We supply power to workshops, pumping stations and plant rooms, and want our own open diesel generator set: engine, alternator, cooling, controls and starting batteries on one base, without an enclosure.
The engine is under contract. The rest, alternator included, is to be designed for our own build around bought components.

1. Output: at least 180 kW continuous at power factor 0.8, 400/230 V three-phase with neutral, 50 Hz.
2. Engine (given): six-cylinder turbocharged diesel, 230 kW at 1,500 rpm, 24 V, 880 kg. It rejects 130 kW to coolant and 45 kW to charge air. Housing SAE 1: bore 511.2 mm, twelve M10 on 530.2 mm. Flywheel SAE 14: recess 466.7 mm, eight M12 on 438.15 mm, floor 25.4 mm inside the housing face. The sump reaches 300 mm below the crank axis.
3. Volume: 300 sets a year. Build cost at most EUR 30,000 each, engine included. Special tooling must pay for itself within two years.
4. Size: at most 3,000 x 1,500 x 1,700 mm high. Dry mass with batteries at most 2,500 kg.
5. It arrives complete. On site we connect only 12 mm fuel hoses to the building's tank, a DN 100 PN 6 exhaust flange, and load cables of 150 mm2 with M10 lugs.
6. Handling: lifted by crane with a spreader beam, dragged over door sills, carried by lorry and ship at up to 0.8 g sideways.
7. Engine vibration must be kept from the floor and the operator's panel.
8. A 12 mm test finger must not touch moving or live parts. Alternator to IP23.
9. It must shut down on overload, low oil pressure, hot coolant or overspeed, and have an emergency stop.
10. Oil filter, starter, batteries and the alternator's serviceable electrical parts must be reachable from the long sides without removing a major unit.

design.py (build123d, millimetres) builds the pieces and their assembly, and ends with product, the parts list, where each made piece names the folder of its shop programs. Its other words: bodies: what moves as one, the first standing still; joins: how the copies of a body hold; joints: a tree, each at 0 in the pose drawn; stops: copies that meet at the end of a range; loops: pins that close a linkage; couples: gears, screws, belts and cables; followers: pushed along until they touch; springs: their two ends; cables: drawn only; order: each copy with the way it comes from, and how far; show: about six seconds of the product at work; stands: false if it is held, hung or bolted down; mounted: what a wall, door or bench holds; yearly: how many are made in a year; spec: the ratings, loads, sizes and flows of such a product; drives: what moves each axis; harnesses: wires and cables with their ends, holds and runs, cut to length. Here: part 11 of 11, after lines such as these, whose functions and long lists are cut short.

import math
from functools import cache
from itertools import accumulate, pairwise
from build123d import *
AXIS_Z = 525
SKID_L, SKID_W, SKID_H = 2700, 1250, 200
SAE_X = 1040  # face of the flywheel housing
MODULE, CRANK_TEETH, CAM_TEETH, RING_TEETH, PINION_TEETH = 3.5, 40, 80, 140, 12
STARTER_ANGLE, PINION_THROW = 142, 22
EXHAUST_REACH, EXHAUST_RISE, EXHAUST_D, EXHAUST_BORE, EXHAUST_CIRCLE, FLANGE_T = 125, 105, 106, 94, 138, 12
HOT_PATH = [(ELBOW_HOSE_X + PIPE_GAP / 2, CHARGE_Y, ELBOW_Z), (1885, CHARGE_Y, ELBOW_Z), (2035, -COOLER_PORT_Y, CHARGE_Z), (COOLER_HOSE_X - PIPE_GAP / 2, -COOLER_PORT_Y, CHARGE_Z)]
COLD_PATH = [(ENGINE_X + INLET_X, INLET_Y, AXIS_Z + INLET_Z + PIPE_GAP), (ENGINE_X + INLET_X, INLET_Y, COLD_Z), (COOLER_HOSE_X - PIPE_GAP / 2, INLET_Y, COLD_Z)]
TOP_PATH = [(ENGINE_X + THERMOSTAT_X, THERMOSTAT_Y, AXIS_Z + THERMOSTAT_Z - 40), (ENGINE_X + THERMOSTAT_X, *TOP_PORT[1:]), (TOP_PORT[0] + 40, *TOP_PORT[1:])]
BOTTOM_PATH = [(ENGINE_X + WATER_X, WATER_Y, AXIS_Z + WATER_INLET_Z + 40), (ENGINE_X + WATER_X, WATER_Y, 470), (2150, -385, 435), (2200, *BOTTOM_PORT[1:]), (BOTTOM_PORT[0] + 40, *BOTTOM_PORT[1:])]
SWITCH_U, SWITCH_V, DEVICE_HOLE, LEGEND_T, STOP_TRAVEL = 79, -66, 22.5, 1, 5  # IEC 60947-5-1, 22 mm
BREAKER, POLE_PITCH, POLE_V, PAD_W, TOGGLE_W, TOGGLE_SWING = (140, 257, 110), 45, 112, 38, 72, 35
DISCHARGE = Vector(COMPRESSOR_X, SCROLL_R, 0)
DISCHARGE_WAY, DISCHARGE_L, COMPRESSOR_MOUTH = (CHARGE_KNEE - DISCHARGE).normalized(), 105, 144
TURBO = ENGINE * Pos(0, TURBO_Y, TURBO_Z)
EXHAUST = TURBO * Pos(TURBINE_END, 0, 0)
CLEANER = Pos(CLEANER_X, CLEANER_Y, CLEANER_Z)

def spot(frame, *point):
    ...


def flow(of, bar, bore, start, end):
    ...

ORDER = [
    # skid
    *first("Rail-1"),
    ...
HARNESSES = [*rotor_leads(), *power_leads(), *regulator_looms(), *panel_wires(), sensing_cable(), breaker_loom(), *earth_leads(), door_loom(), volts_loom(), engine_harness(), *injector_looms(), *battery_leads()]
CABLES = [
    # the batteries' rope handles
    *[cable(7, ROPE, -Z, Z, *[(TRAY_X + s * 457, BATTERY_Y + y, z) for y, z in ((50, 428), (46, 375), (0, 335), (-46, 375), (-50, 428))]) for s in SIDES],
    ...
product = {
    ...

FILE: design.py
    "drives": [
        {"joint": "crank", "by": ["Engine block-1", "Crankshaft-1"], "rated": 1460, "peak": 1610, "speed": 9000, "brake": False},  # 230 kW at 1500 rpm, 10% overload
        {"joint": "starter", "by": ["Starter motor-1", "Starter armature-1"], "rated": 45, "peak": 110, "speed": 9600, "brake": False},  # 7.5 kW at 1600 rpm
        {"joint": "solenoid", "by": ["Starter solenoid-1", "Solenoid plunger-1"], "rated": 250, "peak": 600, "speed": 400, "brake": False},
    ],
    "harnesses": HARNESSES,
    "cables": CABLES,
    "order": ORDER,
    "show": [
        {"move": {"master switch": 90, "selector": 90, "solenoid": PINION_THROW}, "seconds": 0.6},
        {"move": {"crank": 90, "starter": 90 * RING_TEETH / PINION_TEETH}, "seconds": 0.7, "steady": True},
        {"move": {"solenoid": 0}, "seconds": 0.2},
        {"move": {"crank": 720, "turbo": 1440, "relief valve": 6}, "seconds": 1.4, "steady": True},
        {"move": {"crank": 1440, "turbo": 2880, "thermostat": 8, "breaker": TOGGLE_SWING}, "seconds": 1.6, "steady": True},
        {"move": {"breaker": 0, "stop button": STOP_TRAVEL, "latch": 90}, "seconds": 0.5},
        {"move": {"door": 100}, "seconds": 1.2},
    ],
    "stands": False,
    "mounted": ["Rail-1", "Far rail-1"],  # the skid is bolted to its pad
    "spec": {
        "size": [SKID_L, 1320, 1540],
        "grams": 2200000,
        "volts": 400, "amps": 361, "hz": 50, "watts": 200000, "ka": 3.6, "watts_lost": 15000, "cooling": "IC01", "ip": "IP23",
        "mates": [["Flywheel housing-1", "SAE housing 1", [SAE_X, 0, AXIS_Z], [-1, 0, 0]], ["Adaptor-1", "SAE adaptor 1"], ["Flywheel-1", "SAE flywheel 14"], ["Drive disc-3", "SAE disc 14"],
                  ["Battery-2", "battery post +"], ["Battery-1", "battery post -"], ["DIN rail-1", "DIN rail"], ["Miniature breaker-1", "DIN foot"], ["Door-1", "22 mm hole"],
                  ["Neutral bar-1", "bar end 30"], ["Gland plate-1", "gland hole M32"], ["Stud lug-1", "lug M12"]],
        # the stretches between the bought units: intake, charge air to and from the cooler, exhaust, coolant to and from the radiator
        "flows": [flow("air", 0, 90, spot(CLEANER, 0, -20, 0), spot(TURBO, COMPRESSOR_MOUTH, 0, 0)),
                  flow("air", 2, 40, spot(TURBO, *(DISCHARGE + DISCHARGE_WAY * 80)), HOT_PATH[-1]), flow("air", 2, 85, COLD_PATH[-1], COLD_PATH[0]),
                  flow("exhaust gas", 0.1, 85, spot(EXHAUST, -5, 0, 0), spot(EXHAUST, EXHAUST_REACH, 0, EXHAUST_RISE - 5)),
                  flow("water", 0.7, 40, TOP_PATH[0], TOP_PATH[-1]), flow("water", 0.7, 40, BOTTOM_PATH[-1], BOTTOM_PATH[0])],
        # a third of the set at twice its weight on a rear sling hook; the exhaust pipe; a hand on the door; an outgoing cable
        "loads": [{"on": "Lifting gusset-1", "newtons": 14500, "way": [0, 0, 1]}, {"on": "Exhaust elbow-1", "newtons": 300, "way": [0, 0, -1]},
                  {"on": "Door-1", "newtons": 100, "way": [0, 0, -1]}, {"on": "Neutral bar-1", "newtons": 150, "way": [0, 0, -1]}],
    },
}
